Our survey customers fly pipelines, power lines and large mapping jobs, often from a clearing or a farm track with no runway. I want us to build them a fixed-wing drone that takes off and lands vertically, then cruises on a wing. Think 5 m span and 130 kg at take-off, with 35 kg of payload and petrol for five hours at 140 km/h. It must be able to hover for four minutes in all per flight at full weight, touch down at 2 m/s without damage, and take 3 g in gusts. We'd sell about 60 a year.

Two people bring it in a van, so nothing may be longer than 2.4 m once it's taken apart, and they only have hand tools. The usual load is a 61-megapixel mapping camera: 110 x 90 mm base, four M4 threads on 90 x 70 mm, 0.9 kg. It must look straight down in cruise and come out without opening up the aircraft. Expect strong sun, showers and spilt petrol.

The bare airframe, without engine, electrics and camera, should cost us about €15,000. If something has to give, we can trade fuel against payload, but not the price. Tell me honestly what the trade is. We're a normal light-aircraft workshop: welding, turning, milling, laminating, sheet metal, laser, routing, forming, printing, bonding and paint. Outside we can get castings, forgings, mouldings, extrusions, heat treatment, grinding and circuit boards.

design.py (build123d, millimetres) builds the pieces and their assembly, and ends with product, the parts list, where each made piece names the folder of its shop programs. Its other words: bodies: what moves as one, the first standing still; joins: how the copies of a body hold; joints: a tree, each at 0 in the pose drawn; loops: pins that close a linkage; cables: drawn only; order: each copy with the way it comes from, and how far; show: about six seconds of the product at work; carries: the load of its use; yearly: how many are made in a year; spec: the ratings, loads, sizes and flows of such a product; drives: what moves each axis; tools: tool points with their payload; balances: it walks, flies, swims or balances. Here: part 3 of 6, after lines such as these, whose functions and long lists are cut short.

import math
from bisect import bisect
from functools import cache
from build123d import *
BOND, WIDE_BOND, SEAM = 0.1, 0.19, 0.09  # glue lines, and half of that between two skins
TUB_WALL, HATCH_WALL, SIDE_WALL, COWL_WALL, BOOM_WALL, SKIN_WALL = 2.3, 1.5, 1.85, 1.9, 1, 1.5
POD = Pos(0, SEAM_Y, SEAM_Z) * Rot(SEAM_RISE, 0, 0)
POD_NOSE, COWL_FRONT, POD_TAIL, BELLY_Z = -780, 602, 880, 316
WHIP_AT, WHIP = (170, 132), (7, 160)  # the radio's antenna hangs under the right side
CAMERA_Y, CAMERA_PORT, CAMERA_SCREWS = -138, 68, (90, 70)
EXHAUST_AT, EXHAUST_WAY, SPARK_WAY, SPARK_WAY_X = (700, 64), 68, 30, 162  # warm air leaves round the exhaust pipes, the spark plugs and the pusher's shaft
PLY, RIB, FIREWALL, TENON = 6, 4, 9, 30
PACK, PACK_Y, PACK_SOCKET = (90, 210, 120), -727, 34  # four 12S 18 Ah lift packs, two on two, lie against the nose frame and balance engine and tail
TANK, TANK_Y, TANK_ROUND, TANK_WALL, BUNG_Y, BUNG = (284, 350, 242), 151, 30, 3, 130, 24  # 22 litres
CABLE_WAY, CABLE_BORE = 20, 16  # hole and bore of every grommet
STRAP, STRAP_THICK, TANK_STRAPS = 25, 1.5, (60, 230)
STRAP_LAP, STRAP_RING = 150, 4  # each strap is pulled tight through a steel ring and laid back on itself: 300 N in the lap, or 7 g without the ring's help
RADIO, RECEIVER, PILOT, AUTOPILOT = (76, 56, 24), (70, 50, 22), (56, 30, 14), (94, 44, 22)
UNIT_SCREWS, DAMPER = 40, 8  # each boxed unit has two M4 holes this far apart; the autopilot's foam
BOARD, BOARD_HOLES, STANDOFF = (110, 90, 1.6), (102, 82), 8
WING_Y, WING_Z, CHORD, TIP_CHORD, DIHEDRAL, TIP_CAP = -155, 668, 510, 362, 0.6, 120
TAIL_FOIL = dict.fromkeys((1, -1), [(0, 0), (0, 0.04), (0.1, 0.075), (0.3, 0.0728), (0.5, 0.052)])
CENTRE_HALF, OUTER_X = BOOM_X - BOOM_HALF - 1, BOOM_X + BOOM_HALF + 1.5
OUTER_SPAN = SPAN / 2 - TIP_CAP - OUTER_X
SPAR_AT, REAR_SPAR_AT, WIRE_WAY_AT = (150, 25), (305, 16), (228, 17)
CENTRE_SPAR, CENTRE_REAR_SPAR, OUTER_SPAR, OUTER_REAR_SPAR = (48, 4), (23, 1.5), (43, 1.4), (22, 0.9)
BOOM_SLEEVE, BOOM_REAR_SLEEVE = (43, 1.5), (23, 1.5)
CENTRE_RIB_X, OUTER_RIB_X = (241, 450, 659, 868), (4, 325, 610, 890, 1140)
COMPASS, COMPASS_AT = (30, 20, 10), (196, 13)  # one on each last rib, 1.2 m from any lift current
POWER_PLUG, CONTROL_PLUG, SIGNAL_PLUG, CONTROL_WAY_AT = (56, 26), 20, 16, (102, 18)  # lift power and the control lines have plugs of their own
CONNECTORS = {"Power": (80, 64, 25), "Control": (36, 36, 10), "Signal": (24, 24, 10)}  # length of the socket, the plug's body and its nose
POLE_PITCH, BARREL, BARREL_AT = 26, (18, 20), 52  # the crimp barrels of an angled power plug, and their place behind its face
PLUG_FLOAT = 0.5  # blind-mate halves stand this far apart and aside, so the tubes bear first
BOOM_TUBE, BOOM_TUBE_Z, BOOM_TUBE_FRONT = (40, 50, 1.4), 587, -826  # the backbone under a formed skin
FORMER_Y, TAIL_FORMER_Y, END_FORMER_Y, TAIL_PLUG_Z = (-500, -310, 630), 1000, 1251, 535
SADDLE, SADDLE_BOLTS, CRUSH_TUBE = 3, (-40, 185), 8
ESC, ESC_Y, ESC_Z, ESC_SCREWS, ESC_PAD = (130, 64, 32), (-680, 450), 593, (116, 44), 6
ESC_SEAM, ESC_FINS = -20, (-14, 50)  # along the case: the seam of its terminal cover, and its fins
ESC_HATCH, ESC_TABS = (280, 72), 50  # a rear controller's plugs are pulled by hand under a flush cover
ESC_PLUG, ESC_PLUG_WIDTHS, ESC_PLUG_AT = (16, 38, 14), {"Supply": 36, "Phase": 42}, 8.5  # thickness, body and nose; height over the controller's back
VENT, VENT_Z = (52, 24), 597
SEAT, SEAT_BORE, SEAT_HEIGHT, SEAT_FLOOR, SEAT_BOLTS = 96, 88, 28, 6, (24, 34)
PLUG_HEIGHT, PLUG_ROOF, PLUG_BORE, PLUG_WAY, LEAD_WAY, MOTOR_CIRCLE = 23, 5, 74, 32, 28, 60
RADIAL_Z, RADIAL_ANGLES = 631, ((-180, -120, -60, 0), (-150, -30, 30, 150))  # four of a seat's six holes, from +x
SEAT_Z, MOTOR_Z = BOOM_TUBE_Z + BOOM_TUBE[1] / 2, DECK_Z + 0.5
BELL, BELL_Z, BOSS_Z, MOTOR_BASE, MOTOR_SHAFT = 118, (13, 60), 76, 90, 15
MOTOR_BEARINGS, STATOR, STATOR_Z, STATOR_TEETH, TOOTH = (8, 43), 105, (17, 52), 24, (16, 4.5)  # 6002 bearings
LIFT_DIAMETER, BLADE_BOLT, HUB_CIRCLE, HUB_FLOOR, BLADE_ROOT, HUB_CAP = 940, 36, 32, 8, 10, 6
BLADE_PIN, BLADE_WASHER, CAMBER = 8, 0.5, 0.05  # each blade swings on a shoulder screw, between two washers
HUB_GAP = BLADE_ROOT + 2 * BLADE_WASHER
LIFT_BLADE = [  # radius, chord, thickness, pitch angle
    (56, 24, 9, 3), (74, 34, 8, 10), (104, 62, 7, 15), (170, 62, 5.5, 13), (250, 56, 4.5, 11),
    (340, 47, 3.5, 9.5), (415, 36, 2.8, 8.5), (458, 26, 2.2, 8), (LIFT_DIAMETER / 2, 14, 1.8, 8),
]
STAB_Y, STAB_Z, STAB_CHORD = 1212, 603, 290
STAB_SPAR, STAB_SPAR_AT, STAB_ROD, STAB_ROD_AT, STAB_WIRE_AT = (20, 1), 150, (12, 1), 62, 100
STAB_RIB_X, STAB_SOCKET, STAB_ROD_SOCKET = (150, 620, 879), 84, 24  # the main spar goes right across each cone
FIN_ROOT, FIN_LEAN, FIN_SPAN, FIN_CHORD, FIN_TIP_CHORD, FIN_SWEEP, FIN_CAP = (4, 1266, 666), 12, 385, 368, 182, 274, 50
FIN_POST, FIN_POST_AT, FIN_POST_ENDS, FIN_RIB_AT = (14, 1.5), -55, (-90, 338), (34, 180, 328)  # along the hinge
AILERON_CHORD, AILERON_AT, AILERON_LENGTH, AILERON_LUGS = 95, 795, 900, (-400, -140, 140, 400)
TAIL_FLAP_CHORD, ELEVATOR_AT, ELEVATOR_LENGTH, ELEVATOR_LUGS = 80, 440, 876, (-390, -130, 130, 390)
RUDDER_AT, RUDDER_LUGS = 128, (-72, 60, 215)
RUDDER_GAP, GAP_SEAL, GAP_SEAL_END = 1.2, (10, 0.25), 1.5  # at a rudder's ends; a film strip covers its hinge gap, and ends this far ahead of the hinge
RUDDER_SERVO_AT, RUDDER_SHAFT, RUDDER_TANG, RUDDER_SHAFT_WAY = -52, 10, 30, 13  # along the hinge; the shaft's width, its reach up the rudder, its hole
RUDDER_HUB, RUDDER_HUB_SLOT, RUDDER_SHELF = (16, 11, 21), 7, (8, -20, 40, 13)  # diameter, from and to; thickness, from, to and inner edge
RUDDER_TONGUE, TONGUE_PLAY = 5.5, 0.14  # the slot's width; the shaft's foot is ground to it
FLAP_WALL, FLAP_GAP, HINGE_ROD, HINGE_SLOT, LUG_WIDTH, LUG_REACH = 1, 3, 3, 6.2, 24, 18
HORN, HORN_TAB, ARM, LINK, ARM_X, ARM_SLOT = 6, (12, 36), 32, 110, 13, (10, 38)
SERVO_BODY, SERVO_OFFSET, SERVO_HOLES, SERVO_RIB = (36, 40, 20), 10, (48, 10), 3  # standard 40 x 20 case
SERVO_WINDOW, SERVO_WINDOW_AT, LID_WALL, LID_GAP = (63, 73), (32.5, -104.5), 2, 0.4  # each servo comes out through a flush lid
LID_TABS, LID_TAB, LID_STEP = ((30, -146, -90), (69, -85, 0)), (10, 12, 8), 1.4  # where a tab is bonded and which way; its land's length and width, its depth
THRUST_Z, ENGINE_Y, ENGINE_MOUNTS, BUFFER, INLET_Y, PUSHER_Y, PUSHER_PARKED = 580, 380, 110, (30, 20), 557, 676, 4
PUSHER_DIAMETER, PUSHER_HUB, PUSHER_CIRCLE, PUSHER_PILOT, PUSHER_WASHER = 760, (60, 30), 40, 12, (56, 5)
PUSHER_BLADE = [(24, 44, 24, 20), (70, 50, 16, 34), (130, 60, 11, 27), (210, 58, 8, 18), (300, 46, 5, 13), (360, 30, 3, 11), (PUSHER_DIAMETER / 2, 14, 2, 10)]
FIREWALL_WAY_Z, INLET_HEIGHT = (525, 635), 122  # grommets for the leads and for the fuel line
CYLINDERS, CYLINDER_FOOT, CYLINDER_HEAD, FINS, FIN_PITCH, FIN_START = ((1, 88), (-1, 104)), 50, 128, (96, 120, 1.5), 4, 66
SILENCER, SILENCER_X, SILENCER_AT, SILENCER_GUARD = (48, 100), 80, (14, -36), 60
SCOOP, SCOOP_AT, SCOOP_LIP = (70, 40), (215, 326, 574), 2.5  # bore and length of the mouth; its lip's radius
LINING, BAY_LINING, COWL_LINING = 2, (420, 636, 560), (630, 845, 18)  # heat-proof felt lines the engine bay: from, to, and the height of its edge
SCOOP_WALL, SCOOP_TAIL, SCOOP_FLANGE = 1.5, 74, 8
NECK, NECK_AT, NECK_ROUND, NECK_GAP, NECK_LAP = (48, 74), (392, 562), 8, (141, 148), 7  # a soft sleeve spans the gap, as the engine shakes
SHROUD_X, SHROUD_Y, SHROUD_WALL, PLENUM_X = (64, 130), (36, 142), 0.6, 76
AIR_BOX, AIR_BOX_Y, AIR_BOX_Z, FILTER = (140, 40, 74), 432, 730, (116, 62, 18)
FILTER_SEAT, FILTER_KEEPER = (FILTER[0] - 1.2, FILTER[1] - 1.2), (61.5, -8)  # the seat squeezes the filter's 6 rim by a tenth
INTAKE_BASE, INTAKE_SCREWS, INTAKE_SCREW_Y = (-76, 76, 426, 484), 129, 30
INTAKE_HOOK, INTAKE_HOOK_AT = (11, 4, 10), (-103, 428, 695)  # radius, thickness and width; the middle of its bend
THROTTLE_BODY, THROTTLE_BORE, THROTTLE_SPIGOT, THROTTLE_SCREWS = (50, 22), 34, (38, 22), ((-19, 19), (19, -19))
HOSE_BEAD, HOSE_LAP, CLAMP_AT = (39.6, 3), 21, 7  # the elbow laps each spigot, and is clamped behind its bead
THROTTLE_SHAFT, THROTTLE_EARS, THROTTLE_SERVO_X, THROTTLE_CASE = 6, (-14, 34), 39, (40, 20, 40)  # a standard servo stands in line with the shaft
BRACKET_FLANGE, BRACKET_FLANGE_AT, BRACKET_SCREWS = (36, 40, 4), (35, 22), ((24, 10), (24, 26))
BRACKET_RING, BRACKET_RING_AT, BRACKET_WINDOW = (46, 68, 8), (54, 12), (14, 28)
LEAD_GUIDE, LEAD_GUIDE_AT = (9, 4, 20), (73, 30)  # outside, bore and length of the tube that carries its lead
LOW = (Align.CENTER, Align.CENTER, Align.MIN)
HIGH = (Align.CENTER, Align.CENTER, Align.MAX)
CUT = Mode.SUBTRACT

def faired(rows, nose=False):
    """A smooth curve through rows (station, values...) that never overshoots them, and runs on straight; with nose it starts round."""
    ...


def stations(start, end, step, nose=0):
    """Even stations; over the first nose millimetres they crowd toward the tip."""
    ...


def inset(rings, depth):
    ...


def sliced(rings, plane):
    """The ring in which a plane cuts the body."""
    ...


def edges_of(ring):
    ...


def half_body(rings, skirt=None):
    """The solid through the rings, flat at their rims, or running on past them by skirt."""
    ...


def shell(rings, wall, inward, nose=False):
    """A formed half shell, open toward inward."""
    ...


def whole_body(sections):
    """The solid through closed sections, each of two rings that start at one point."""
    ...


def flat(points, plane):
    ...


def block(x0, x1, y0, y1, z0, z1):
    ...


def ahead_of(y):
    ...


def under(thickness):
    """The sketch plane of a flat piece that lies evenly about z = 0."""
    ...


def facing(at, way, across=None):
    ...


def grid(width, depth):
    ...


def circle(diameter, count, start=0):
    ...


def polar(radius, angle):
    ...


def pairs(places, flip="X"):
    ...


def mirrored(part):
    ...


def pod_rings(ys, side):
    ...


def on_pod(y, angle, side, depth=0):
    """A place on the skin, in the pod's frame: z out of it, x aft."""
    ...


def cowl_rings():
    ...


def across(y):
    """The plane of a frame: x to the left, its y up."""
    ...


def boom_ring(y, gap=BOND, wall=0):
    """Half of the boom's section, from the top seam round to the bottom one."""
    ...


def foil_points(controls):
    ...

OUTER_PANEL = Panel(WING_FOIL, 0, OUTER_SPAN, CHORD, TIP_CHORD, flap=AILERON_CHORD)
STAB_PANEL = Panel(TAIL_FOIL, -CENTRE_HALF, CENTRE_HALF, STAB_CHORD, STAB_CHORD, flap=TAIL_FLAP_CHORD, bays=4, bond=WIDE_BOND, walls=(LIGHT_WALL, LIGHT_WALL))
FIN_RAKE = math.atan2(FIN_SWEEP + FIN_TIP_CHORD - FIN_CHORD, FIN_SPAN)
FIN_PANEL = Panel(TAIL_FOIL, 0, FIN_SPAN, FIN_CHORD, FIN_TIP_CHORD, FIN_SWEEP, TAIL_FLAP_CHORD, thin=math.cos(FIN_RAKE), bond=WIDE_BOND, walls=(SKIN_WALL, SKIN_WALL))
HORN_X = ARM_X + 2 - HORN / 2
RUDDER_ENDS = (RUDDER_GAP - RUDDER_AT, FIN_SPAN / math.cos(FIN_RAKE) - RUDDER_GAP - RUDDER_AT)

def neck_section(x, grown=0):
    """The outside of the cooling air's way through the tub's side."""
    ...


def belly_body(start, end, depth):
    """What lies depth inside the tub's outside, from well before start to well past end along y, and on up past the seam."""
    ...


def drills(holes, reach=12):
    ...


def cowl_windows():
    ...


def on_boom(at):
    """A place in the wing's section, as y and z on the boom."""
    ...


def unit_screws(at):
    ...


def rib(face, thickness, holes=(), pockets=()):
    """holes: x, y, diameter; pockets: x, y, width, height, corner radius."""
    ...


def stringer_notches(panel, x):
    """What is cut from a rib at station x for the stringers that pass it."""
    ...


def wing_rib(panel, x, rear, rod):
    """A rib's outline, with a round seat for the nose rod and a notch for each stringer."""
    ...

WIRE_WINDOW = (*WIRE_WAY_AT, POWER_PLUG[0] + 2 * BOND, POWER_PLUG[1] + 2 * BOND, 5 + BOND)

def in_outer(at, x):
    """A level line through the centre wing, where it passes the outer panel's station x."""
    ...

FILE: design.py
@cache
def make_outer_rib(index):
    x = OUTER_RIB_X[index]
    chord = CHORD + (TIP_CHORD - CHORD) * x / OUTER_SPAN
    rear = chord - 36 if index < 2 else chord - (AILERON_CHORD - OUTER_PANEL.spar_y + RIB) / math.cos(OUTER_PANEL.rake) - 0.4
    holes = [(*in_outer(SPAR_AT, x), OUTER_SPAR[0] + 2 * BOND), (*in_outer(WIRE_WAY_AT, x), SIGNAL_PLUG + 2 * BOND)]
    holes += [(*in_outer(REAR_SPAR_AT, x), OUTER_REAR_SPAR[0] + 2 * BOND)] * (index < 2)
    return rib(wing_rib(OUTER_PANEL, x, rear, "Outer nose rod"), RIB, holes, [(70, 0.012 * chord, 56, round(0.056 * chord), 10)])


@cache
def make_stabiliser_rib():
    with BuildSketch() as face:
        add(STAB_PANEL.inside(Plane.YZ, RIB, STAB_CHORD - TAIL_FLAP_CHORD + STAB_PANEL.spar_y - RIB - BOND))
        add(stringer_notches(STAB_PANEL, STAB_RIB_X[0]), mode=CUT)
    return rib(face.sketch, RIB, [(STAB_SPAR_AT, 0, STAB_SPAR[0] + 2 * BOND), (STAB_ROD_AT, 0, STAB_ROD[0] + 2 * BOND), (STAB_WIRE_AT, 0, 14)])


@cache
def make_fin_rib(index):
    face = FIN_PANEL.inside(FIN_PANEL.station(FIN_RIB_AT[index]), RIB, FIN_PANEL.spar_y - RIB - BOND)
    return rib(face, RIB, [(FIN_POST_AT, 0, FIN_POST[0] + 2 * BOND), (-85, 0, 8) if index else (-140, 0, 16)])


def servo_holes():
    return [(SERVO_OFFSET - LINK + y, z) for y, z in grid(*SERVO_HOLES)]


SERVO_RIBS = {"Aileron": (OUTER_PANEL, AILERON_AT - HORN_X - SERVO_RIB / 2), "Elevator": (STAB_PANEL, ELEVATOR_AT - HORN_X - SERVO_RIB / 2)}


@cache
def make_servo_rib(surface):
    panel, along = SERVO_RIBS[surface]
    middle = SERVO_OFFSET - LINK
    face = panel.inside(panel.station(along), SERVO_RIB, middle + 29.5).intersect(block(middle - 31, 0, -99, 99, -1, 1)).faces()[0]
    return rib(face, SERVO_RIB, [(y, z, 3) for y, z in servo_holes()], [(middle, 0, SERVO_BODY[1] + 0.4, SERVO_BODY[2] + 0.4, 0)])


HINGE_SPARS = {"Aileron": (OUTER_PANEL, AILERON_LENGTH - 10), "Elevator": (STAB_PANEL, 2 * CENTRE_HALF - 2), "Rudder": (FIN_PANEL, 325)}


def make_hinge_spar(surface):
    """Closes the panel ahead of a control surface."""
    panel, length = HINGE_SPARS[surface]
    low, high = (panel.wedge(panel.spar_y, s, panel.seat[s] - 0.04) for s in (-1, 1))
    with BuildPart() as spar:
        with BuildSketch(under(RIB)):
            with Locations((0, (low + high) / 2)):
                Rectangle(length, high - low)
        extrude(amount=RIB)
    return spar.part


@cache
def make_boom_former(y, plug=False):
    rings = inset([boom_ring(y + dy, 0) for dy in (-6, -2, 2, 6)], BOOM_WALL + BOND)
    front, back = (flat(sliced(rings, across(y + s * RIB / 2)), across(y)) for s in (-1, 1))
    ring = [Vector(min(p[0], q[0]), min(p[1], q[1]) if k < 4 else max(p[1], q[1])) for k, (p, q) in enumerate(zip(front, back))]
    ring[0].X = ring[-1].X = 0
    face = Face(Wire([*edges_of(ring), *edges_of([Vector(-p.X, p.Y) for p in ring[::-1]])]))
    pockets = [(0, BOOM_TUBE_Z, BOOM_TUBE[0] + 2 * BOND, BOOM_TUBE[1] + 2 * BOND, 0), *((s * 32, BOOM_TUBE_Z, 13, 44, 6) for s in (-1, 1))]
    return rib(face if face.normal_at().Z > 0 else -face, RIB, [(0, TAIL_PLUG_Z, SIGNAL_PLUG + 2 * BOND)] * plug, pockets)


def make_saddle_plate(inner):
    """Hangs the boom's tube from the joiners' sleeves; x is the boom's y. The inner one holds the plugs toward the centre wing."""
    (front, rear), low = SADDLE_BOLTS, BOOM_TUBE_Z - 20
    spar, rear_spar = on_boom(SPAR_AT), on_boom(REAR_SPAR_AT)
    with BuildSketch() as face:
        Polygon((front - 22, low), (rear + 22, low), (rear + 22, 660), (rear_spar[0] + 14, 708), (spar[0] + 20, 723), (spar[0] - 24, 722), (front - 22, 690), align=None)
        fillet(face.vertices(), 10)
        if inner:
            with Locations(on_boom(CONTROL_WAY_AT)):
                Circle(CONTROL_PLUG / 2 + 7)
    holes = [(*spar, BOOM_SLEEVE[0] + 2 * BOND), (*rear_spar, BOOM_REAR_SLEEVE[0] + 2 * BOND), *((y, BOOM_TUBE_Z, 5.5) for y in SADDLE_BOLTS)]
    holes += [(*on_boom(CONTROL_WAY_AT), CONTROL_PLUG + 2 * BOND)] * inner
    pockets = [(72, 637, 150, 36, 16), (72, low, 180, 74, 16)] + [(*on_boom(WIRE_WAY_AT), *WIRE_WINDOW[2:])] * inner
    return rib(face.sketch, SADDLE, holes, pockets)


# ---------------------------------------------------------------- Control surfaces and their linkage


def flap_section(panel):
    """The outline and the hollows of a control surface, about its hinge."""
    r = panel.nose - BOND
    turn = {s: math.degrees(math.atan(panel.slope[s])) for s in (1, -1)}
    tail = panel.flap - 0.8 / (panel.slope[1] + panel.slope[-1])

    def arc(radius, start, end):
        return [polar(radius, start + (end - start) * k / 20) for k in range(21)]

    outer = [*arc(r, 90 - turn[1], 270 + turn[-1]), *((tail, panel.wedge(tail, s, BOND)) for s in (-1, 1))]
    web, boss, hollow = FLAP_WALL / 2, HINGE_ROD / 2 + BOND + FLAP_WALL, r - FLAP_WALL
    end = panel.flap - (2 * FLAP_WALL + 1.2) / (panel.slope[1] + panel.slope[-1])
    on_nose, on_boss = (math.degrees(math.asin(web / radius)) for radius in (hollow, boss))
    rear = [(y, panel.wedge(y, s, FLAP_WALL + BOND)) for y, s in ((web, -1), (end, -1), (end, 1), (web, 1))] + arc(boss, 90 - on_boss, on_boss - 90)
    front = arc(hollow, 90 + on_nose, 270 - on_nose) + arc(boss, 270 - on_boss, 90 + on_boss)
    return outer, [rear, front, circle(HINGE_ROD + 2 * BOND, 24)]


def underside_angle(panel):
    return round(math.degrees(math.atan(panel.slope[-1])), 3)


def slot_angle(panel):
    """Slots are square to the underside; a rudder's are square to its chord, as it serves both sides."""
    return 0 if panel is FIN_PANEL else underside_angle(panel)


FLAPS = {  # panel, ends along the hinge, lugs, slant of the ends
    "Aileron": (OUTER_PANEL, (-AILERON_LENGTH / 2, AILERON_LENGTH / 2), AILERON_LUGS, 0),
    "Elevator": (STAB_PANEL, (-ELEVATOR_LENGTH / 2, ELEVATOR_LENGTH / 2), ELEVATOR_LUGS, 0),
    "Rudder": (FIN_PANEL, RUDDER_ENDS, RUDDER_LUGS, FIN_RAKE),
}


def flap_slots(surface):
    """For the lugs, and the horn or shaft."""
    with BuildSketch(Plane.XY.offset(-30)) as slots:
        with Locations([(x, -16) for x in FLAPS[surface][2]]):
            SlotCenterToCenter(40, HINGE_SLOT, rotation=90)
        if surface == "Rudder":
            with Locations((RUDDER_TANG / 2 - RUDDER_AT - 5, 0)):
                SlotCenterToCenter(RUDDER_TANG + 10, HINGE_SLOT)
        else:
            with Locations((0, sum(HORN_TAB) / 2)):
                SlotCenterToCenter(HORN_TAB[1] - HORN_TAB[0] + 1, HINGE_SLOT, rotation=90)
    return slots.sketch


@cache
def make_flap(surface):
    panel, (start, end), _, slant = FLAPS[surface]
    outer, hollows = flap_section(panel)
    with BuildPart() as flap:
        with BuildSketch(Plane.YZ.offset(start - 30)):
            Polygon(*outer, align=None)
            for hollow in hollows:
                Polygon(*hollow, align=None, mode=CUT)
        extrude(amount=end - start + 60)
        with BuildSketch(Plane.XY.offset(-30)):
            Polygon(*((x + y * math.tan(slant), y) for x, y in ((start, -20), (end, -20), (end, 100), (start, 100))), align=None)
        extrude(amount=60, mode=Mode.INTERSECT)
        extrude(Rot(slot_angle(panel), 0, 0) * flap_slots(surface), 60, mode=CUT)
    return flap.part


def hinge_rod_length(surface):
    start, end = FLAPS[surface][1]
    return round(end - start - 2) - (RUDDER_TANG + 2) * (surface == "Rudder")


def make_hinge_rod(surface):
    with BuildPart() as rod:
        Cylinder(HINGE_ROD / 2, hinge_rod_length(surface), rotation=(0, 90, 0))
    return rod.part


@cache
def make_hinge_lug(panel):
    """Bonded between the skins; its tongue carries the rod."""
    front, back = panel.spar_y + BOND, -panel.nose - 1
    with BuildPart() as lug:
        with BuildSketch(Plane.YZ.offset(-LUG_WIDTH / 2)):
            Polygon(*((y, panel.wedge(y, s, panel.seat[s])) for y, s in ((front, -1), (back, -1), (back, 1), (front, 1))), align=None)
        extrude(amount=LUG_WIDTH)
        with BuildSketch(Plane.YZ.offset(0.2 - HINGE_SLOT / 2)):
            Circle(4.5)
            Rectangle(1 - back, 9, align=(Align.MAX, Align.CENTER))
            Circle(HINGE_ROD / 2 + 0.125, mode=CUT)
        extrude(amount=HINGE_SLOT - 0.4)
    return lug.part


def make_horn(panel):
    """Its tab passes both walls of the surface."""
    (front, rear), eye = HORN_TAB, 5.5
    with BuildSketch() as face:
        Polygon((front, panel.wedge(front, 1, 0.2)), (front, panel.wedge(front, -1, -1)), (-4, 3.5 - ARM), (3.5, -4 - ARM),
                (rear, panel.wedge(rear, -1, -2)), (rear, panel.wedge(rear, 1, 0.2)), align=None)
        with Locations((0, -ARM)):
            Circle(eye)
    return rib(face.sketch, HORN, [(0, -ARM, 3)])


@cache
def make_servo():
    """Output along +x; the ears bear on x = 0."""
    tall, long, wide = SERVO_BODY
    with BuildPart() as case:
        add(block(9 - tall, 9, SERVO_OFFSET - long / 2, SERVO_OFFSET + long / 2, -wide / 2, wide / 2))
        fillet(case.edges().filter_by(Axis.X), 1.5)
        add(block(0, 2.5, SERVO_OFFSET - 27.5, SERVO_OFFSET + 27.5, -8.5, 8.5))
        with Locations([facing((0, y + LINK, z), (1, 0, 0)) for y, z in servo_holes()]):
            Cylinder(1.65, 6, mode=CUT)
        with Locations(facing((9, 0, 0), (1, 0, 0))):
            Cylinder(6.5, 1.5, align=LOW)
            Cylinder(3.03, 16, mode=CUT)
        with Locations(facing((2, 0, 0), (1, 0, 0))):  # the room of the output gear
            Cylinder(5.03, 2.06, mode=CUT)
    return case.part


def make_servo_arm():
    with BuildPart() as arm:
        with BuildSketch(Plane.YZ.offset(ARM_X - 2)):
            Circle(6.5)
            with Locations((0, -ARM / 2)):
                SlotCenterToCenter(ARM, 8, rotation=90)
            with Locations((0, -ARM)):
                Circle(1.5, mode=CUT)
        extrude(amount=4)
        with Locations(facing((1, 0, 0), (1, 0, 0))):
            Cylinder(3, ARM_X - 2, align=LOW)
    return arm.part


def make_rudder_hub():
    """The servo's output, with a slot that is open toward the lid."""
    d, start, end = RUDDER_HUB
    with BuildPart() as hub:
        add(turned([(0, 1), (5, 1), (5, 3), (3, 3), (3, start), (d / 2, start), (d / 2, end), (0, end)]).moved(Plane.YZ.location))
        add(block(end - RUDDER_HUB_SLOT, end, -RUDDER_TONGUE / 2, RUDDER_TONGUE / 2, -d, d), mode=CUT)
    return hub.part


RUDDER_SHAFT_FOOT = RUDDER_HUB[2] - RUDDER_HUB_SLOT + 1


def rudder_shaft_face():
    root, top = RUDDER_GAP + 1 - RUDDER_SERVO_AT, RUDDER_TANG - RUDDER_SERVO_AT
    with BuildSketch() as face:
        for start, wide in ((RUDDER_SHAFT_FOOT, RUDDER_SHAFT), (root, 2 * math.floor(FIN_PANEL.nose))):
            with Locations(((start + top) / 2, 0)):
                RectangleRounded(top - start, wide, 1)
    return face.sketch


def make_rudder_shaft():
    """x runs up the hinge from the servo's ears; its tang is bonded through both walls of the rudder."""
    with BuildPart() as shaft:
        with BuildSketch(under(HORN)):
            add(rudder_shaft_face())
        extrude(amount=HORN)
        flat = block(0, RUDDER_SHAFT_FOOT + RUDDER_HUB_SLOT, -RUDDER_SHAFT, RUDDER_SHAFT, (RUDDER_TONGUE - TONGUE_PLAY) / 2, HORN)
        add([flat, flat.mirror(Plane.XY)], mode=CUT)
    return shaft.part


def make_gap_seal():
    """Along the hinge, with its ends in line with the fin's root and tip."""
    (wide, thick), long = GAP_SEAL, FIN_SPAN / math.cos(FIN_RAKE)
    with BuildSketch() as face:
        corners = ((1, -wide), (long - 1, -wide), (long - 1, 0), (1, 0))
        Polygon(*((x + (y - GAP_SEAL_END) * math.tan(FIN_RAKE), y) for x, y in corners), align=None)
    return rib(face.sketch, thick)


def gap_seal_place(side):
    lie = -side * math.degrees(math.atan(FIN_PANEL.slope[side]))
    return FIN_PANEL.hinge * Pos(0, -GAP_SEAL_END, FIN_PANEL.wedge(-GAP_SEAL_END, side, -BOND - GAP_SEAL[1] / 2)) * Rot(lie, 0, 0)


BALL_X = ARM_X + 5


@cache
def make_link_ball():
    with BuildPart() as ball:
        Sphere(3.5)
        Box(8, 8, 5, mode=Mode.INTERSECT)
        Cylinder(2.3, 6)
        Cylinder(1.55, 8, mode=CUT)
    return ball.part


@cache
def make_link_socket():
    """Its shank points along +y."""
    with BuildPart() as socket:
        Cylinder(5, 4)
        add(block(-2.5, 2.5, 0, 9, -2, 2))
        with Locations(facing((0, 8, 0), (0, 1, 0))):
            Cylinder(2.8, 12, align=LOW)
        Sphere(3.53, mode=CUT)
        with Locations(facing((0, 10, 0), (0, 1, 0))):
            Cylinder(1.5, 10, align=LOW, mode=CUT)
    return socket.part


# ---------------------------------------------------------------- Lift drives

SEAT_WAYS = [(s * 31.5, 0) for s in (-1, 1)]


def radial_holes(z):
    return [Rot(0, 0, 60 * k) * facing((SEAT / 2, 0, z), (1, 0, 0)) for k in range(6)]


SEAT_PROFILE = [(0, 0), (SEAT / 2 - 3, 0), (SEAT / 2, 3), (SEAT / 2, SEAT_HEIGHT - 1), (SEAT / 2 - 1, SEAT_HEIGHT), (SEAT_BORE / 2 + 0.5, SEAT_HEIGHT),
                (SEAT_BORE / 2, SEAT_HEIGHT - 0.5), (SEAT_BORE / 2, SEAT_FLOOR), (0, SEAT_FLOOR)]
PLUG_DIAMETER = SEAT_BORE - 0.1
PLUG_PROFILE = [(PLUG_BORE / 2, -PLUG_HEIGHT), (PLUG_DIAMETER / 2 - 1, -PLUG_HEIGHT), (PLUG_DIAMETER / 2, 1 - PLUG_HEIGHT), (PLUG_DIAMETER / 2, 0),
                (PLUG_WAY / 2, 0), (PLUG_WAY / 2, -PLUG_ROOF), (PLUG_BORE / 2, -PLUG_ROOF)]


def turned(profile):
    with BuildPart() as piece:
        with BuildSketch(Plane.XZ):
            Polygon(*profile, align=None)
        revolve(axis=Axis.Z)
    return piece.part


def seat_radials(rear):
    return [Rot(0, 0, 30 * rear) * place for place in radial_holes(RADIAL_Z - SEAT_Z)]


def make_motor_seat(rear):
    """A cup on the boom's tube, which takes a motor's plug."""
    with BuildPart() as seat:
        add(turned(SEAT_PROFILE))
        with Locations(grid(*SEAT_BOLTS)):
            Cylinder(2.75, 20, mode=CUT)
        with Locations(SEAT_WAYS):
            Cylinder(CABLE_WAY / 2, 20, mode=CUT)
        with Locations(seat_radials(rear)):
            Cylinder(2.25, 20, mode=CUT)
    return seat.part


@cache
def make_motor_plug():
    with BuildPart() as plug:
        add(turned(PLUG_PROFILE))
        with Locations(circle(MOTOR_CIRCLE, 4, 45)):
            Cylinder(3.3, 20, mode=CUT)
        with Locations(circle(2 * LEAD_WAY, 2, 90)):
            Cylinder(CABLE_BORE / 2, 20, mode=CUT)
        with Locations(radial_holes(RADIAL_Z - MOTOR_Z)):
            Cylinder(2, 36, mode=CUT)
    return plug.part


TOOTH_AT = STATOR / 2 - 1 - TOOTH[0] / 2


def stator_teeth():
    with BuildPart() as teeth:
        with BuildSketch(Plane.XY.offset(STATOR_Z[0])):
            with PolarLocations(TOOTH_AT, STATOR_TEETH):
                Rectangle(TOOTH[0] + 1, TOOTH[1])
            with PolarLocations(STATOR / 2 - 1, STATOR_TEETH):
                Rectangle(2, 11)
        extrude(amount=STATOR_Z[1] - STATOR_Z[0])
    return teeth.part


@cache
def make_lift_stator():
    """The motor's foot, bearing tube and laminated stator."""
    (low, high), (bottom, top), ring = MOTOR_BEARINGS, STATOR_Z, TOOTH_AT - TOOTH[0] / 2
    seat = 15.99  # 0.02 tight on the bearings
    with BuildPart() as stator:
        add(turned([(seat, 0), (MOTOR_BASE / 2, 0), (MOTOR_BASE / 2, 8), (MOTOR_BASE / 2 - 4, 11), (21, 11), (21, bottom + 9), (ring - 4, bottom + 9), (ring - 4, bottom),
                    (ring, bottom), (ring, top), (ring - 4, top), (ring - 4, top - 9), (21, top - 9), (21, high + 9), (seat, high + 9), (seat, high), (14, high),
                    (14, low + 9), (seat, low + 9)]))
        add(stator_teeth())
        with Locations(circle(MOTOR_CIRCLE, 4, 45)):
            Cylinder(3, 10, align=LOW, mode=CUT)
    return stator.part


@cache
def make_lift_winding():
    bottom, top = STATOR_Z[0] - 2.5, STATOR_Z[1] + 2.5
    with BuildPart() as coils:
        with BuildSketch(Plane.XY.offset(bottom)):
            with PolarLocations(TOOTH_AT - 0.2, STATOR_TEETH):
                Rectangle(TOOTH[0] - 2.4, 2 * TOOTH[1])
        extrude(amount=top - bottom)
        add(make_sleeve(2 * TOOTH_AT + 6, 2 * TOOTH_AT - 10, 4).moved(Pos(0, 0, bottom - 3)))  # the phases' links
        add(stator_teeth(), mode=CUT)
    return coils.part


@cache
def make_lift_bell():
    """The magnet bell with its vents and shaft."""
    (low, high), (bottom, top), (lower, upper) = BELL_Z, STATOR_Z, MOTOR_BEARINGS
    r, magnets, shaft, groove = BELL / 2, STATOR / 2 + 1, MOTOR_SHAFT / 2 + 0.005, MOTOR_SHAFT / 2 - 0.35
    with BuildPart() as bell:
        add(turned([(0, 3), (shaft, 3), (shaft, lower - 1.1), (groove, lower - 1.1), (groove, lower), (shaft, lower), (shaft, upper + 9), (10, upper + 9),
                    (10, high - 4), (r - 3, high - 4.5), (r - 3, top + 1), (magnets, top + 1), (magnets, bottom - 1), (r - 3, bottom - 1), (r - 3, low),
                    (r - 1.5, low), (r, low + 2), (r, high - 4), (r - 4, high - 1), (28, high), (21, high + 3), (21, BOSS_Z), (5, BOSS_Z),
                    (5, BOSS_Z + 27), (3.5, BOSS_Z + 29), (0, BOSS_Z + 29)]))
        with BuildSketch(Plane.XY.offset(high - 8)):
            with PolarLocations(r - 18, 8):
                RectangleRounded(19, 21, 6)
        extrude(amount=12, mode=CUT)
        with Locations([(x, y, BOSS_Z) for x, y in circle(HUB_CIRCLE, 4, 45)]):
            Cylinder(2, 11, align=HIGH, mode=CUT)
    return bell.part


def make_bearing_ring(inner):
    """6002."""
    with BuildPart() as ring:
        Cylinder(10.2 if inner else 16, 9, align=LOW)
        Cylinder(7.5 if inner else 10.25, 9, align=LOW, mode=CUT)
    return ring.part


def make_circlip():
    with BuildPart() as clip:
        with BuildSketch():
            with Locations((0, 0.6)):
                Circle(9.4)
            with Locations([(s * 2.8, -9) for s in (-1, 1)]):
                Circle(2.2)
            Circle(MOTOR_SHAFT / 2 - 0.35, mode=CUT)
            with Locations((0, -10)):
                Rectangle(1.6, 10, mode=CUT)
        extrude(amount=1)
    return clip.part


def hub_outline():
    with BuildSketch() as plan:
        SlotCenterToCenter(2 * BLADE_BOLT, 28)
        Circle(23)
        fillet(plan.vertices().filter_by(lambda v: abs(v.X) < 25), 8)
    return plan.sketch


HUB_BLOCK = 41


def make_propeller_yoke():
    with BuildPart() as yoke:
        extrude(hub_outline(), HUB_FLOOR)
        with BuildSketch(Plane.XY.offset(HUB_FLOOR)):
            Circle(HUB_BLOCK / 2)
        extrude(amount=HUB_GAP)
        Cylinder(5.025, 40, mode=CUT)
        with Locations(circle(HUB_CIRCLE, 4, 45)):
            Cylinder(2.25, 40, mode=CUT)
        with Locations([(s * BLADE_BOLT, 0) for s in (-1, 1)]):
            Cylinder(BLADE_PIN / 2, 40, mode=CUT)
    return yoke.part


def make_propeller_cap():
    holes = [(0, 0, 10.4), *((x, y, 4.5) for x, y in circle(HUB_CIRCLE, 4, 45)), *((s * BLADE_BOLT, 0, BLADE_PIN) for s in (-1, 1))]
    return rib(hub_outline(), HUB_CAP, holes)


def blade(rows, hand):
    """A blade along +x that lifts toward +z when it turns anticlockwise (hand 1) or clockwise (-1)."""
    row, sections = faired(rows), []
    for k in range(16):
        r = rows[0][0] + (rows[-1][0] - rows[0][0]) * (1 - math.cos(math.pi * (k + 1.5) / 18) / math.cos(math.pi / 12)) / 2
        chord, thick, pitch = row(r)
        c, s = polar(1, pitch)
        points = [((u - 0.4) * chord, side * (h * thick / 0.115 + 0.3 * u) + CAMBER * chord * (4 * u * (1 - u) - 0.7)) for side in (1, -1) for u, h in foil_points(TAIL_FOIL[1])[::2]]
        points = [Vector(r, -hand * (u * c + v * s), v * c - u * s) for u, v in points]
        sections.append((points[:len(points) // 2], points[len(points) // 2:]))
    return whole_body(sections)


@cache
def make_lift_blade(hand):
    with BuildPart() as piece:
        with BuildSketch(under(BLADE_ROOT)):
            with Locations((BLADE_BOLT, 0)):
                Circle(15)
            with Locations((BLADE_BOLT + 12, 0)):
                Rectangle(24, 24)
        extrude(amount=BLADE_ROOT)
        add(blade(LIFT_BLADE, hand))
        with Locations((BLADE_BOLT, 0)):
            Cylinder(BLADE_PIN / 2 + 0.01, 20, mode=CUT)
    return piece.part


def controller_socket(kind):
    """On a rear controller's end face, z into it: the supply's is ahead, the phases' behind."""
    way = 1 if kind == "Supply" else -1
    return facing((-way * ESC[0] / 2, 0, ESC_PLUG_AT), (way, 0, 0), (0, way, 0))


def controller_plug_nose(kind):
    """Keyed by two cut corners."""
    with BuildSketch() as nose:
        Rectangle(ESC_PLUG_WIDTHS[kind] - 5, ESC_PLUG[0] - 4)
        chamfer(nose.vertices().group_by(Axis.Y)[-1], 3)
    return nose.sketch


@cache
def make_motor_controller(rear):
    """Its back lies on z = 0, and x points aft."""
    with BuildPart() as esc:
        with BuildSketch():
            RectangleRounded(*ESC[:2], 6)
        extrude(amount=ESC[2])
        chamfer(esc.faces().sort_by(Axis.Z)[-1].edges(), 1.5)
        with Locations([(sum(ESC_FINS) / 2, y, ESC[2]) for y in range(-24, 25, 6)]):
            Box(ESC_FINS[1] - ESC_FINS[0], 3, 14, mode=CUT)
        with Locations((ESC_SEAM, 0, ESC[2])):
            Box(1.5, ESC[1], 4, mode=CUT)
        with Locations([(x, y, ESC[2]) for x, y in grid(*ESC_SCREWS)]):
            CounterBoreHole(2.25, 3.8, 7)
        for kind in ESC_PLUG_WIDTHS if rear else ():
            extrude(controller_socket(kind) * controller_plug_nose(kind), ESC_PLUG[2], mode=CUT)
    return esc.part


def make_controller_plug(kind):
    thick, body, nose = ESC_PLUG
    with BuildPart() as plug:
        with BuildSketch():
            RectangleRounded(ESC_PLUG_WIDTHS[kind], thick, 4)
        extrude(amount=-body)
        with BuildSketch():
            add(controller_plug_nose(kind))
            offset(amount=0.01, kind=Kind.INTERSECTION)
        extrude(amount=nose)
        chamfer(plug.faces().sort_by(Axis.Z)[-1].edges(), 0.8)
    return plug.part


def controller_cover_screws():
    """x points to the opening's end."""
    return [Location((x, y, 0), 180 * (x < 0)) for x, y in grid(ESC_HATCH[0] - LID_TAB[0], ESC_TABS)]


def make_controller_cover():
    """Flush with the boom's skin on z = 0, round the controller."""
    with BuildPart() as cover:
        with BuildSketch():
            RectangleRounded(*(size - 2 * LID_GAP for size in ESC_HATCH), 4)
            RectangleRounded(*(size + 2 * LID_GAP for size in ESC[:2]), 6, mode=CUT)
        extrude(amount=-LID_WALL)
        with Locations(controller_cover_screws()):
            Cylinder(4, BOOM_WALL + BOND + LID_STEP, align=HIGH)
            Cylinder(1.7, 12, mode=CUT)
    return cover.part


def make_controller_pad():
    with BuildSketch() as face:
        RectangleRounded(ESC[0], ESC[1] - 6, 6)
    return rib(face.sketch, ESC_PAD, [(x, y, 4) for x, y in grid(*ESC_SCREWS)], [(0, 0, 102, 44, 8)])

def make_boom_vent():
    with BuildPart() as vent:
        with BuildSketch():
            SlotOverall(*VENT)
        extrude(amount=-6)
        with Locations([(0, y, 0) for y in (-6, 0, 6)]):
            Box(30, 2, 20, mode=CUT)
    return vent.part


# ---------------------------------------------------------------- Engine, intake and fuel; the engine's y starts at its backplate

CRANK_END = PUSHER_Y - ENGINE_Y


def along_y(y, x=0, z=0):
    return facing((x, y, z), (0, 1, 0), (1, 0, 0))


def make_engine():
    with BuildPart() as engine:
        with BuildSketch(across(6)):
            RectangleRounded(ENGINE_MOUNTS + 28, ENGINE_MOUNTS + 28, 14)
            with Locations(grid(ENGINE_MOUNTS, ENGINE_MOUNTS)):
                Circle(4.4, mode=CUT)
            with Locations([(0, s * 78) for s in (-1, 1)]):
                Circle(36, mode=CUT)
        extrude(amount=6)
        add(turned([(0, 5), (36, 5), (36, 30), (47, 45), (47, 150), (38, 165), (38, 198), (52, 200), (52, 226), (0, 226)]).moved(along_y(0)))
        for s, y in CYLINDERS:
            with Locations(facing((0, y, 0), (s, 0, 0), (0, 1, 0))):
                Cylinder(34, CYLINDER_FOOT, align=LOW)
        with Locations((0, INLET_Y - ENGINE_Y, 0)):
            Cylinder(THROTTLE_SPIGOT[0] / 2, INLET_HEIGHT, align=LOW)
            with Locations((0, 0, INLET_HEIGHT)):
                Cylinder(HOSE_BEAD[0] / 2, HOSE_BEAD[1], align=HIGH)
                Cylinder(THROTTLE_BORE / 2, INLET_HEIGHT - 38, align=HIGH, mode=CUT)
        with Locations(along_y(10)):
            Cylinder(12.53, 220, align=LOW, mode=CUT)
    return engine.part


def make_cylinder():
    """Along z, measured from the crankshaft."""
    with BuildPart() as barrel:
        add(turned([(0, CYLINDER_FOOT), (31, CYLINDER_FOOT), (31, CYLINDER_HEAD), (8, CYLINDER_HEAD), (8, 144), (0, 144)]))  # with spark plug and cap
        with BuildSketch([Plane.XY.offset(z) for z in range(FIN_START, CYLINDER_HEAD, FIN_PITCH)]):
            RectangleRounded(*FINS[:2], 14)
        extrude(amount=FINS[2])
    return barrel.part


def shroud_body(wall):
    """The air's room round the left cylinder, grown by wall: a plenum that clears the engine's mounts, and a tunnel."""
    (inner, outer), (start, back), half = SHROUD_X, SHROUD_Y, FINS[1] / 2
    front, eave = NECK_AT[0] - NECK[0] / 2 - 1 - ENGINE_Y, NECK_AT[1] + NECK[1] / 2 + 3 - THRUST_Z
    with BuildPart() as body:
        with BuildSketch(Plane.YZ):
            Polygon((front, -half), (back, -half), (back, half), (start, half), (front, eave), align=None)
            if wall:
                offset(amount=wall, kind=Kind.INTERSECTION)
        extrude(amount=outer + wall)
        with BuildSketch():
            Polygon((0, front - 2), (PLENUM_X - wall, front - 2), (PLENUM_X - wall, start / 2), (inner - wall, start - 2), (inner - wall, back + 2), (0, back + 2), align=None)
        extrude(amount=2 * half, both=True, mode=CUT)
        extrude(Pos(0, -ENGINE_Y, -THRUST_Z) * neck_section(outer, wall - SHROUD_WALL), NECK_GAP[0] - outer)
    return body.part


@cache
def make_left_shroud(cylinder=0):
    """Takes the air in at its side, and lets it out aft through the fins."""
    (inner, outer), y = SHROUD_X, CYLINDERS[cylinder][1]
    with BuildPart() as shroud:
        add(shroud_body(SHROUD_WALL))
        add(shroud_body(0), mode=CUT)
        add(ahead_of(SHROUD_Y[1] - 1), mode=Mode.INTERSECT)
        for x, d in ((inner, 62.4), (outer, 18)):  # for the barrel and the spark plug
            with Locations(facing((x, y, 0), (1, 0, 0))):
                Cylinder(d / 2, 4, mode=CUT)
        with Locations((SILENCER_X, y, -FINS[1] / 2)):
            Box(23, 31, 4, mode=CUT)
    return shroud.part


def make_right_shroud():
    return mirrored(make_left_shroud(1))


def make_duct_sleeve():
    half = (NECK_GAP[1] - NECK_GAP[0]) / 2 + NECK_LAP
    with BuildPart() as sleeve:
        extrude(neck_section(0, 1.5), half, both=True)
        extrude(neck_section(0, -0.2), half, both=True, mode=CUT)
    return sleeve.part


def scoop_body(wall):
    """Behind the mouth: a bulb, and the neck that leaves it inward; wall under their outside."""
    (x, y, z), radius = SCOOP_AT, SCOOP[0] / 2 + SCOOP_WALL - wall
    with BuildSketch(Plane.YZ.offset(x)) as root:
        with Locations((NECK_AT[0] - 3, z)):
            RectangleRounded(NECK[0] - 6 - 2 * wall, NECK[1] - 20 - 2 * wall, NECK_ROUND - wall)
    with BuildPart() as body:
        with BuildSketch(Plane((x, y + SCOOP[1], z))):
            Ellipse(radius, SCOOP_TAIL - wall)
            Rectangle(radius, SCOOP_TAIL, align=(Align.MIN, Align.MIN), mode=Mode.INTERSECT)
        revolve(axis=Axis(SCOOP_AT, (0, 1, 0)))
        loft([neck_section(NECK_GAP[1] - wall, -wall), neck_section(x - SCOOP[0] / 2 - 3, -wall), root.sketch], ruled=True)
    return body.part


@cache
def make_left_cooling_scoop():
    """A cheek that is bonded on the tub, with a round-lipped mouth toward the nose."""
    (bore, long), (x, y, z) = SCOOP, SCOOP_AT
    ends = NECK_AT[0] - NECK[0], NECK_AT[0] + NECK[0]
    with BuildPart() as scoop:
        extrude(neck_section(NECK_GAP[1], SCOOP_FLANGE), 40)
        add(belly_body(*ends, -BOND - SCOOP_WALL), mode=Mode.INTERSECT)
        add(belly_body(*ends, -BOND), mode=CUT)
        add(scoop_body(0))
        with Locations(along_y(y, x, z)):
            Cylinder(bore / 2 + SCOOP_WALL + 0.5, long + SCOOP_WALL, align=LOW)
            Cylinder(bore / 2 + 0.5, long, align=LOW, mode=CUT)
            Torus(bore / 2 + SCOOP_WALL, SCOOP_LIP)
        add(scoop_body(SCOOP_WALL), mode=CUT)
    return scoop.part


def make_right_cooling_scoop():
    return mirrored(make_left_cooling_scoop())


def bay_lining_rings():
    return inset(pod_rings(stations(COWL_FRONT - 20, POD_TAIL + 20, 20), -1), TUB_WALL + BOND)


def bay_lining_holes():
    return [(POD * place, EXHAUST_WAY) for place in pairs([on_pod(*EXHAUST_AT, -1)])]


def make_engine_bay_lining():
    """Keeps the silencers' and cylinders' heat off the tub."""
    start, end, top = BAY_LINING
    with BuildPart() as lining:
        add(shell(bay_lining_rings(), LINING, (0, 0, 1)).moved(POD))
        add(block(-200, 200, start, end, 0, top), mode=Mode.INTERSECT)
        add(drills(bay_lining_holes()), mode=CUT)
    return lining.part


def cowl_lining_rings():
    return inset(cowl_rings(), COWL_WALL + BOND)


def make_cowl_lining():
    start, end, edge = COWL_LINING
    with BuildPart() as lining:
        add(shell(cowl_lining_rings(), LINING, (0, 0, -1)))
        add(block(-200, 200, start, end, edge, 200), mode=Mode.INTERSECT)
        extrude(cowl_windows(), 120, mode=CUT)
    return lining.part


def make_crankshaft():
    with BuildPart() as crank:
        add(turned([(0, 10.1), (12.5, 10.1), (12.5, 226.1), (20, 226.1), (20, CRANK_END - 14), (28, CRANK_END - 12), (28, CRANK_END),
                    (PUSHER_PILOT / 2 - 0.02, CRANK_END), (PUSHER_PILOT / 2 - 0.02, CRANK_END + 26), (0, CRANK_END + 26)]))
        with Locations([(x, y, CRANK_END) for x, y in circle(PUSHER_CIRCLE, 6)]):
            Cylinder(2.5, 11, align=HIGH, mode=CUT)
    return crank.part


def make_silencer():
    """Hangs under a cylinder; its origin is on the cylinder's lowest fin edge."""
    with BuildPart() as can:
        with Locations(along_y(SILENCER_AT[0], 0, SILENCER_AT[1])):
            Cylinder(SILENCER[0] / 2, SILENCER[1])
        fillet(can.edges().filter_by(GeomType.CIRCLE), 10)
        Box(22, 30, 34, align=HIGH)
        with Locations((0, 0, SILENCER_AT[1] - 14)):
            Cylinder(9, 160, align=HIGH)
            Cylinder(8, 170, align=HIGH, mode=CUT)
    return can.part


def make_silencer_guard():
    """A bright jacket with an air gap, held by the silencer's neck and pipe."""
    r, half, wall = SILENCER_GUARD / 2, SILENCER[1] / 2 + 6, 0.5
    with BuildPart() as guard:
        with Locations(along_y(SILENCER_AT[0], 0, SILENCER_AT[1])):
            add(turned([(10, -half), (r - 4, -half), (r, 4 - half), (r, half - 8), (r - wall, half - 8), (r - wall, 4.2 - half), (r - 4.2, wall - half), (10, wall - half)]))
        Box(22, 30, 34, align=HIGH, mode=CUT)
        with Locations((0, 0, SILENCER_AT[1] - 14)):
            Cylinder(9, 40, align=HIGH, mode=CUT)
    return guard.part


def make_pusher_propeller():
    with BuildPart() as propeller:
        Cylinder(PUSHER_HUB[0] / 2, PUSHER_HUB[1], align=LOW)
        with Locations([Location((0, 0, PUSHER_HUB[1] / 2 + 1), angle) for angle in (0, 180)]):
            add(blade(PUSHER_BLADE, 1).mirror(Plane.XY))
        Cylinder(PUSHER_PILOT / 2, 80, mode=CUT)
        with Locations(circle(PUSHER_CIRCLE, 6)):
            Cylinder(2.6, 80, mode=CUT)
    return propeller.part


def make_pusher_washer():
    with BuildSketch() as face:
        Circle(PUSHER_WASHER[0] / 2)
    return rib(face.sketch, PUSHER_WASHER[1], [(0, 0, PUSHER_PILOT + 0.5), *((x, y, 5.5) for x, y in circle(PUSHER_CIRCLE, 6))])


def make_buffer(part):
    """A rubber mount in three parts: "stud" plate, "rubber" and tapped "plate"."""
    d, high = BUFFER
    profiles = {
        "stud": [(0, -20), (3.2, -20), (4, -19.2), (4, 0), (d / 2 - 0.3, 0), (d / 2 - 0.3, 2), (0, 2)],
        "rubber": [(0, 2), (d / 2, 2), (d / 2, high - 2), (6.25, high - 2), (6.25, high - 8), (0, high - 8)],
        "plate": [(0, high - 8), (6.25, high - 8), (6.25, high - 2), (d / 2 - 0.3, high - 2), (d / 2 - 0.3, high), (4, high), (4, high - 7), (0, high - 7)],
    }
    return turned(profiles[part])


AIR_BOX_FOOT = AIR_BOX_Z - AIR_BOX[2] / 2
AIR_BOX_ROOM = (FILTER[0] - 8, FILTER[1] - 8, AIR_BOX[1] - 6)
AIR_BOX_TOP_HOLES = ((10, 28), (-27, 28))


def make_intake_base():
    x0, x1, y0, y1 = INTAKE_BASE
    (bend, thick, wide), (hook_x, hook_y, hook_z) = INTAKE_HOOK, INTAKE_HOOK_AT
    with BuildPart() as base:
        add(block(x0, x1, y0, y1, 660, AIR_BOX_FOOT))
        fillet(base.edges().filter_by(Axis.Z), 10)
        with BuildSketch(across(hook_y)):  # hook for a lead or tie-down, on a low tongue
            with Locations((hook_x, hook_z)):
                Circle(bend)
                Circle(bend - thick, mode=CUT)
                Rectangle(bend, 2 * bend, align=(Align.MIN, Align.CENTER), mode=CUT)
            with Locations((hook_x - 1, hook_z - bend + thick)):
                Rectangle(x0 + 12 - hook_x, 20, align=(Align.MIN, Align.MAX))
        extrude(amount=-wide)
        add([block(a, b, y0 + 6, y1 - 6, 660, AIR_BOX_FOOT - 3) for a, b in ((-55, -3), (3, 55))], mode=CUT)
        add(half_body(inset(pod_rings(stations(COWL_FRONT + 30, COWL_FRONT + 170, 20), 1), -BOND)).moved(POD), mode=CUT)
        with Locations([(s * INTAKE_SCREWS / 2, AIR_BOX_Y + INTAKE_SCREW_Y, AIR_BOX_FOOT - 4) for s in (-1, 1)]):
            Cylinder(2.25, 20, mode=CUT)
            Cylinder(4, 30, align=HIGH, mode=CUT)
    return base.part


def make_air_box():
    """Its open face lies on z = 0 and looks toward +z; y is up."""
    wide, deep, high = AIR_BOX
    with BuildPart() as box:
        with BuildSketch():
            RectangleRounded(wide, high, 6)
        extrude(amount=-deep)
        with BuildSketch():
            RectangleRounded(*AIR_BOX_ROOM[:2], 8.1)
        extrude(amount=-AIR_BOX_ROOM[2], mode=CUT)
        with BuildSketch():
            RectangleRounded(*FILTER_SEAT, 8.1)
        extrude(amount=-FILTER[2], mode=CUT)
        Cylinder(THROTTLE_BORE / 2, 2 * deep, mode=CUT)
        with Locations(THROTTLE_SCREWS):
            Cylinder(2, 2 * deep, mode=CUT)
        with Locations([facing((s * INTAKE_SCREWS / 2, -high / 2, -INTAKE_SCREW_Y), (0, 1, 0)) for s in (-1, 1)]):
            Cylinder(2, 12, align=LOW, mode=CUT)
        with Locations([facing((x, high / 2, -y), (0, 1, 0)) for x, y in AIR_BOX_TOP_HOLES]):
            Cylinder(3, 24, mode=CUT)
        with Locations([facing((wide / 2, z, -y), (1, 0, 0)) for y, z in BRACKET_SCREWS]):
            Cylinder(2, 12, align=HIGH, mode=CUT)
        with Locations(FILTER_KEEPER):  # a large washer here laps over the filter's rim
            Cylinder(2, 11, align=HIGH, mode=CUT)
    return box.part


def make_filter_frame():
    with BuildPart() as frame:
        with BuildSketch():
            RectangleRounded(*FILTER[:2], 8.7)
            RectangleRounded(FILTER[0] - 12, FILTER[1] - 12, 3, mode=CUT)
        extrude(amount=-FILTER[2])
    return frame.part


def make_filter_mesh():
    with BuildPart() as mesh:
        with BuildSketch(Plane.XY.offset(-1)):
            RectangleRounded(FILTER[0] - 12, FILTER[1] - 12, 3)
        extrude(amount=2 - FILTER[2])
    return mesh.part


def make_throttle_body():
    """Its bore runs along z from the face on the air box; the shaft lies along x."""
    side, long = THROTTLE_BODY
    with BuildPart() as body:
        with BuildSketch():
            RectangleRounded(side, side, 3)
        extrude(amount=long)
        Cylinder(THROTTLE_SPIGOT[0] / 2, long + THROTTLE_SPIGOT[1], align=LOW)
        with Locations((0, 0, long + THROTTLE_SPIGOT[1])):
            Cylinder(HOSE_BEAD[0] / 2, HOSE_BEAD[1], align=HIGH)
        Cylinder(THROTTLE_BORE / 2, 100, mode=CUT)
        with Locations([(x, -z) for x, z in THROTTLE_SCREWS]):
            Cylinder(2.25, 100, mode=CUT)
        with Locations(facing((0, 0, long / 2), (1, 0, 0))):
            Cylinder(THROTTLE_SHAFT / 2, 2 * side, mode=CUT)
    return body.part


SHAFT_HEAD = THROTTLE_BODY[0] / 2 + BOND
SET_SCREW_Z, SPLINE = SHAFT_HEAD + 4.5, 4.76
SHAFT_PROFILE = [(0, -25), (2.68, -25), (THROTTLE_SHAFT / 2 - 0.02, -24.7), (THROTTLE_SHAFT / 2 - 0.02, SHAFT_HEAD), (5.5, SHAFT_HEAD), (5.5, SHAFT_HEAD + 7),
                 (2.4, SHAFT_HEAD + 7), (2.4, SHAFT_HEAD + 2), (0, SHAFT_HEAD + 2)]


def make_throttle_shaft():
    """Along z, with a flat for the butterfly that looks toward +y."""
    with BuildPart() as shaft:
        add(turned(SHAFT_PROFILE))
        add(block(-5, 5, 0.5, 5, -THROTTLE_BORE / 2, THROTTLE_BORE / 2), mode=CUT)
        with Locations(along_y(0)):
            Cylinder(1.25, 10, mode=CUT)
        with Locations(along_y(0, 0, SET_SCREW_Z)):
            Cylinder(1.5, 10, align=LOW, mode=CUT)
    return shaft.part


def make_butterfly():
    with BuildSketch() as face:
        Circle(THROTTLE_BORE / 2 - 0.25)
    return rib(face.sketch, 1, [(0, 0, 2.7)])


def make_throttle_servo():
    """Along the throttle's shaft, with its ears on z = 0 and its output toward -z."""
    middle, (long, wide, tall) = sum(THROTTLE_EARS) / 2, THROTTLE_CASE
    with BuildPart() as case:
        add(block(middle - long / 2, middle + long / 2, -wide / 2, wide / 2, -6, tall - 6))
        fillet(case.edges().filter_by(Axis.Z), 1.5)
        add(block(middle - 27.5, middle + 27.5, -8.5, 8.5, 0, 2.5))
        with Locations([(x, 0) for x in THROTTLE_EARS]):
            Cylinder(1.65, 6, mode=CUT)
        Cylinder(SPLINE / 2 + 0.03, 14, mode=CUT)
    return case.part


def make_throttle_bracket():
    """Lies on the air box's side, z = 0, with x aft and y up. A ring takes the servo's foot, and two posts its ears."""
    (long, wide, tall), reach = THROTTLE_CASE, AIR_BOX[0] / 2 - THROTTLE_SERVO_X - 2.5
    shaft, middle = AIR_BOX[1] + THROTTLE_BODY[1] / 2, sum(THROTTLE_EARS) / 2
    with BuildPart() as bracket:
        with BuildSketch():
            with Locations(BRACKET_RING_AT):
                SlotOverall(BRACKET_RING[1], BRACKET_RING[0], rotation=90)
        extrude(amount=BRACKET_RING[2])
        fillet(bracket.edges().group_by(Axis.Z)[-1], 3)
        with BuildSketch():
            with Locations(BRACKET_FLANGE_AT):
                RectangleRounded(*BRACKET_FLANGE[:2], 4)
        extrude(amount=BRACKET_FLANGE[2])
        with BuildSketch():
            with Locations([(shaft, middle + s * (long / 2 + 5.3)) for s in (-1, 1)]):
                RectangleRounded(wide - 4, 10, 2)
        extrude(amount=-reach)
        with Locations([(shaft, z, -reach) for z in THROTTLE_EARS]):
            Cylinder(1.15, 10, align=LOW, mode=CUT)
        with Locations((shaft, middle)):
            Box(wide + 0.6, long + 0.6, tall - 8 - reach, align=LOW, mode=CUT)
        with BuildSketch():
            with Locations((shaft, middle)):
                SlotOverall(BRACKET_WINDOW[1], BRACKET_WINDOW[0], rotation=90)
        extrude(amount=BRACKET_RING[2], mode=CUT)
        with Locations(LEAD_GUIDE_AT):
            Cylinder(LEAD_GUIDE[0] / 2, LEAD_GUIDE[2], align=LOW)
            Cylinder(LEAD_GUIDE[1] / 2, LEAD_GUIDE[2], align=LOW, mode=CUT)
        with Locations(BRACKET_SCREWS):
            Cylinder(2.25, 20, mode=CUT)
    return bracket.part


def make_throttle_spline():
    with BuildPart() as spline:
        with Locations((0, 0, -11)):
            Cylinder(SPLINE / 2, 18, align=LOW)
    return spline.part


ELBOW_START, ELBOW_END = AIR_BOX_Y + AIR_BOX[1] + THROTTLE_BODY[1] + THROTTLE_SPIGOT[1] - HOSE_LAP, THRUST_Z + INLET_HEIGHT - HOSE_LAP


def make_intake_elbow():
    bend = 26
    with BuildPart() as hose:
        with BuildLine(Plane.YZ):
            FilletPolyline((ELBOW_START, AIR_BOX_Z), (INLET_Y, AIR_BOX_Z), (INLET_Y, ELBOW_END), radius=bend)
        with BuildSketch(across(ELBOW_START)):
            with Locations((0, AIR_BOX_Z)):
                Circle(THROTTLE_SPIGOT[0] / 2 + 3.5)
                Circle(THROTTLE_SPIGOT[0] / 2 - 0.05, mode=CUT)
        sweep()
    return hose.part


def make_hose_clamp():
    """With its worm's housing toward -y."""
    with BuildPart() as clamp:
        add(make_sleeve(46.6, 44.9, 7))
        add(block(-8, 8, -31, -22.9, 0, 7))
    return clamp.part


def tank_shape(wall=0):
    with BuildPart() as shape:
        Box(*(size - 2 * wall for size in TANK))
        fillet(shape.edges(), TANK_ROUND - wall)
    return shape.part


def make_fuel_tank():
    with BuildPart() as tank:
        add(tank_shape())
        add(tank_shape(TANK_WALL), mode=CUT)
        with Locations((0, BUNG_Y, TANK[2] / 2)):
            Cylinder(BUNG / 2, 12, mode=CUT)
    return tank.part


def make_tank_bung():
    with BuildPart() as bung:
        add(turned([(0, -12), (BUNG / 2 - 1, -12), (BUNG / 2 + 1.2, -TANK_WALL - 0.2), (BUNG / 2 + 0.6, -TANK_WALL - 0.2), (BUNG / 2 + 0.6, 0), (18, 0), (18, 5), (0, 5)]))
        with Locations([(x, y, 5) for x, y in circle(14, 3, 90)]):  # feed, filler and vent
            Cylinder(3, 12, align=LOW)
            Cylinder(2, 40, mode=CUT)
        Cylinder(3, 7.5, align=LOW)  # the screw that swells it
    return bung.part


# ---------------------------------------------------------------- Electrics


def make_strap(wide, high, corner, lap=STRAP_LAP):
    """A band round a load and its floor, whose underside is z = 0; on top its tail comes back through the ring."""
    with BuildPart() as strap:
        with BuildSketch(across(STRAP / 2)):
            with Locations((0, high / 2)):
                RectangleRounded(wide + 2 * STRAP_THICK, high + 2 * STRAP_THICK, corner + STRAP_THICK)
                RectangleRounded(wide, high, corner, mode=CUT)
            with Locations((0, high + 1.5 * STRAP_THICK)):
                Rectangle(lap, STRAP_THICK)
        extrude(amount=STRAP)
        with Locations((lap / 2, 0, high)):
            Box(3 * STRAP_RING, STRAP + 2 * STRAP_RING, STRAP_RING, align=LOW)
    return strap.part


def make_pack(size, stacked=False):
    """Two keyed sockets: on its top, or in its rear end if it is stacked."""
    sockets = [Pos(0, s * (size[1] / 2 - PACK_SOCKET), size[2]) for s in (-1, 1)]
    with BuildPart() as pack:
        Box(*size, align=LOW)
        fillet(pack.edges(), 4)
        with Locations([along_y(size[1] / 2, 0, z) for z in (PACK_SOCKET, size[2] - PACK_SOCKET)] if stacked else sockets):
            Box(24, 14, 8, align=LOW)
    return pack.part


def make_unit(size, studs=0):
    """A boxed unit on z = 0, with two M4 holes underneath, and terminal studs or a socket on top."""
    with BuildPart() as unit:
        with BuildSketch():
            RectangleRounded(*size[:2], 5)
        extrude(amount=size[2])
        chamfer(unit.faces().sort_by(Axis.Z)[-1].edges(), 1.5)
        with Locations(unit_screws((0, 0))):
            Cylinder(2, 9, align=LOW, mode=CUT)
        if studs:
            with Locations([(s * studs / 2, 0, size[2]) for s in (-1, 1)]):
                Cylinder(4, 12, align=LOW)
        else:
            with Locations((0, 0, size[2])):
                Box(20, 8, 6, align=LOW)
    return unit.part


def make_autopilot():
    with BuildPart() as autopilot:
        Box(*AUTOPILOT, align=LOW)
        Box(38, 38, AUTOPILOT[2] + 14, align=LOW)
        fillet(autopilot.edges().filter_by(Axis.Z), 3)
    return autopilot.part


def make_autopilot_damper():
    with BuildSketch() as face:
        RectangleRounded(*AUTOPILOT[:2], 5)
    return rib(face.sketch, DAMPER, pockets=[(s * 22, 0, 28, 20, 5) for s in (-1, 1)])


def make_camera():
    with BuildPart() as camera:
        Box(CAMERA_SCREWS[0] + 20, CAMERA_SCREWS[1] + 20, 72, align=LOW)
        fillet(camera.edges().filter_by(Axis.Z), 8)
        add(turned([(0, 0), (31, 0), (31, -48), (27, -48), (27, -44), (0, -44)]))
        with Locations(grid(*CAMERA_SCREWS)):
            Cylinder(2, 9, align=LOW, mode=CUT)
    return camera.part


def make_signal_board():
    with BuildPart() as board:
        Box(*BOARD, align=LOW)
        with Locations(grid(*BOARD_HOLES)):
            Hole(1.6)
    return board.part


def make_terminal_boot():
    """Covers a stud, with its lug and nut."""
    return turned([(3.9, 0), (10, 0), (10, 12), (8, 20), (6.2, 20), (6.2, 10), (3.9, 10)])


def make_connector(kind, plug, play=PLUG_FLOAT):
    """The mating face is z = 0: a plug's body lies behind it and its nose ahead, a socket lies ahead. A power plug's leads leave toward +y."""
    (socket, body, nose), d = CONNECTORS[kind], {"Control": CONTROL_PLUG, "Signal": SIGNAL_PLUG}.get(kind)
    shroud = 3 + play * plug
    with BuildPart() as half:
        with BuildSketch():
            Circle(d / 2) if d else RectangleRounded(*POWER_PLUG, 5)
        extrude(amount=-body if plug else socket)
        with BuildSketch():
            Circle(d / 2 - shroud) if d else RectangleRounded(*(size - 2 * shroud for size in POWER_PLUG), 3)
        extrude(amount=nose, mode=Mode.ADD if plug else CUT)
        if plug:
            chamfer(half.faces().sort_by(Axis.Z)[-1].edges(), 1)
        if plug and not d:
            with Locations([along_y(0, s * POLE_PITCH / 2, -BARREL_AT) for s in (-1, 1)]):
                Cylinder(BARREL[0] / 2, POWER_PLUG[1] / 2 + BARREL[1], align=LOW)
    return half.part


def make_compass():
    with BuildPart() as compass:
        with BuildSketch():
            RectangleRounded(*COMPASS[:2], 3)
        extrude(amount=COMPASS[2])
    return compass.part


def make_radio_antenna():
    """A bulkhead foot whose z points out of the skin, and a whip that hangs plumb from its knuckle."""
    (d, length), knuckle = WHIP, Vector(0, 0, 9)
    plumb = Plane(WHIP_FOOT).to_local_coords(WHIP_FOOT.position - Vector(0, 0, 1))
    with BuildPart() as whip:
        with Locations(facing(knuckle, plumb)):
            Cylinder(d / 2, length, align=LOW)
        fillet(whip.edges().filter_by(GeomType.CIRCLE).sort_by_distance(knuckle)[-1], 3)
        with Locations(knuckle):
            Sphere(6)
        add(make_wall_fitting(8, 14, 6, 12))
    return whip.part
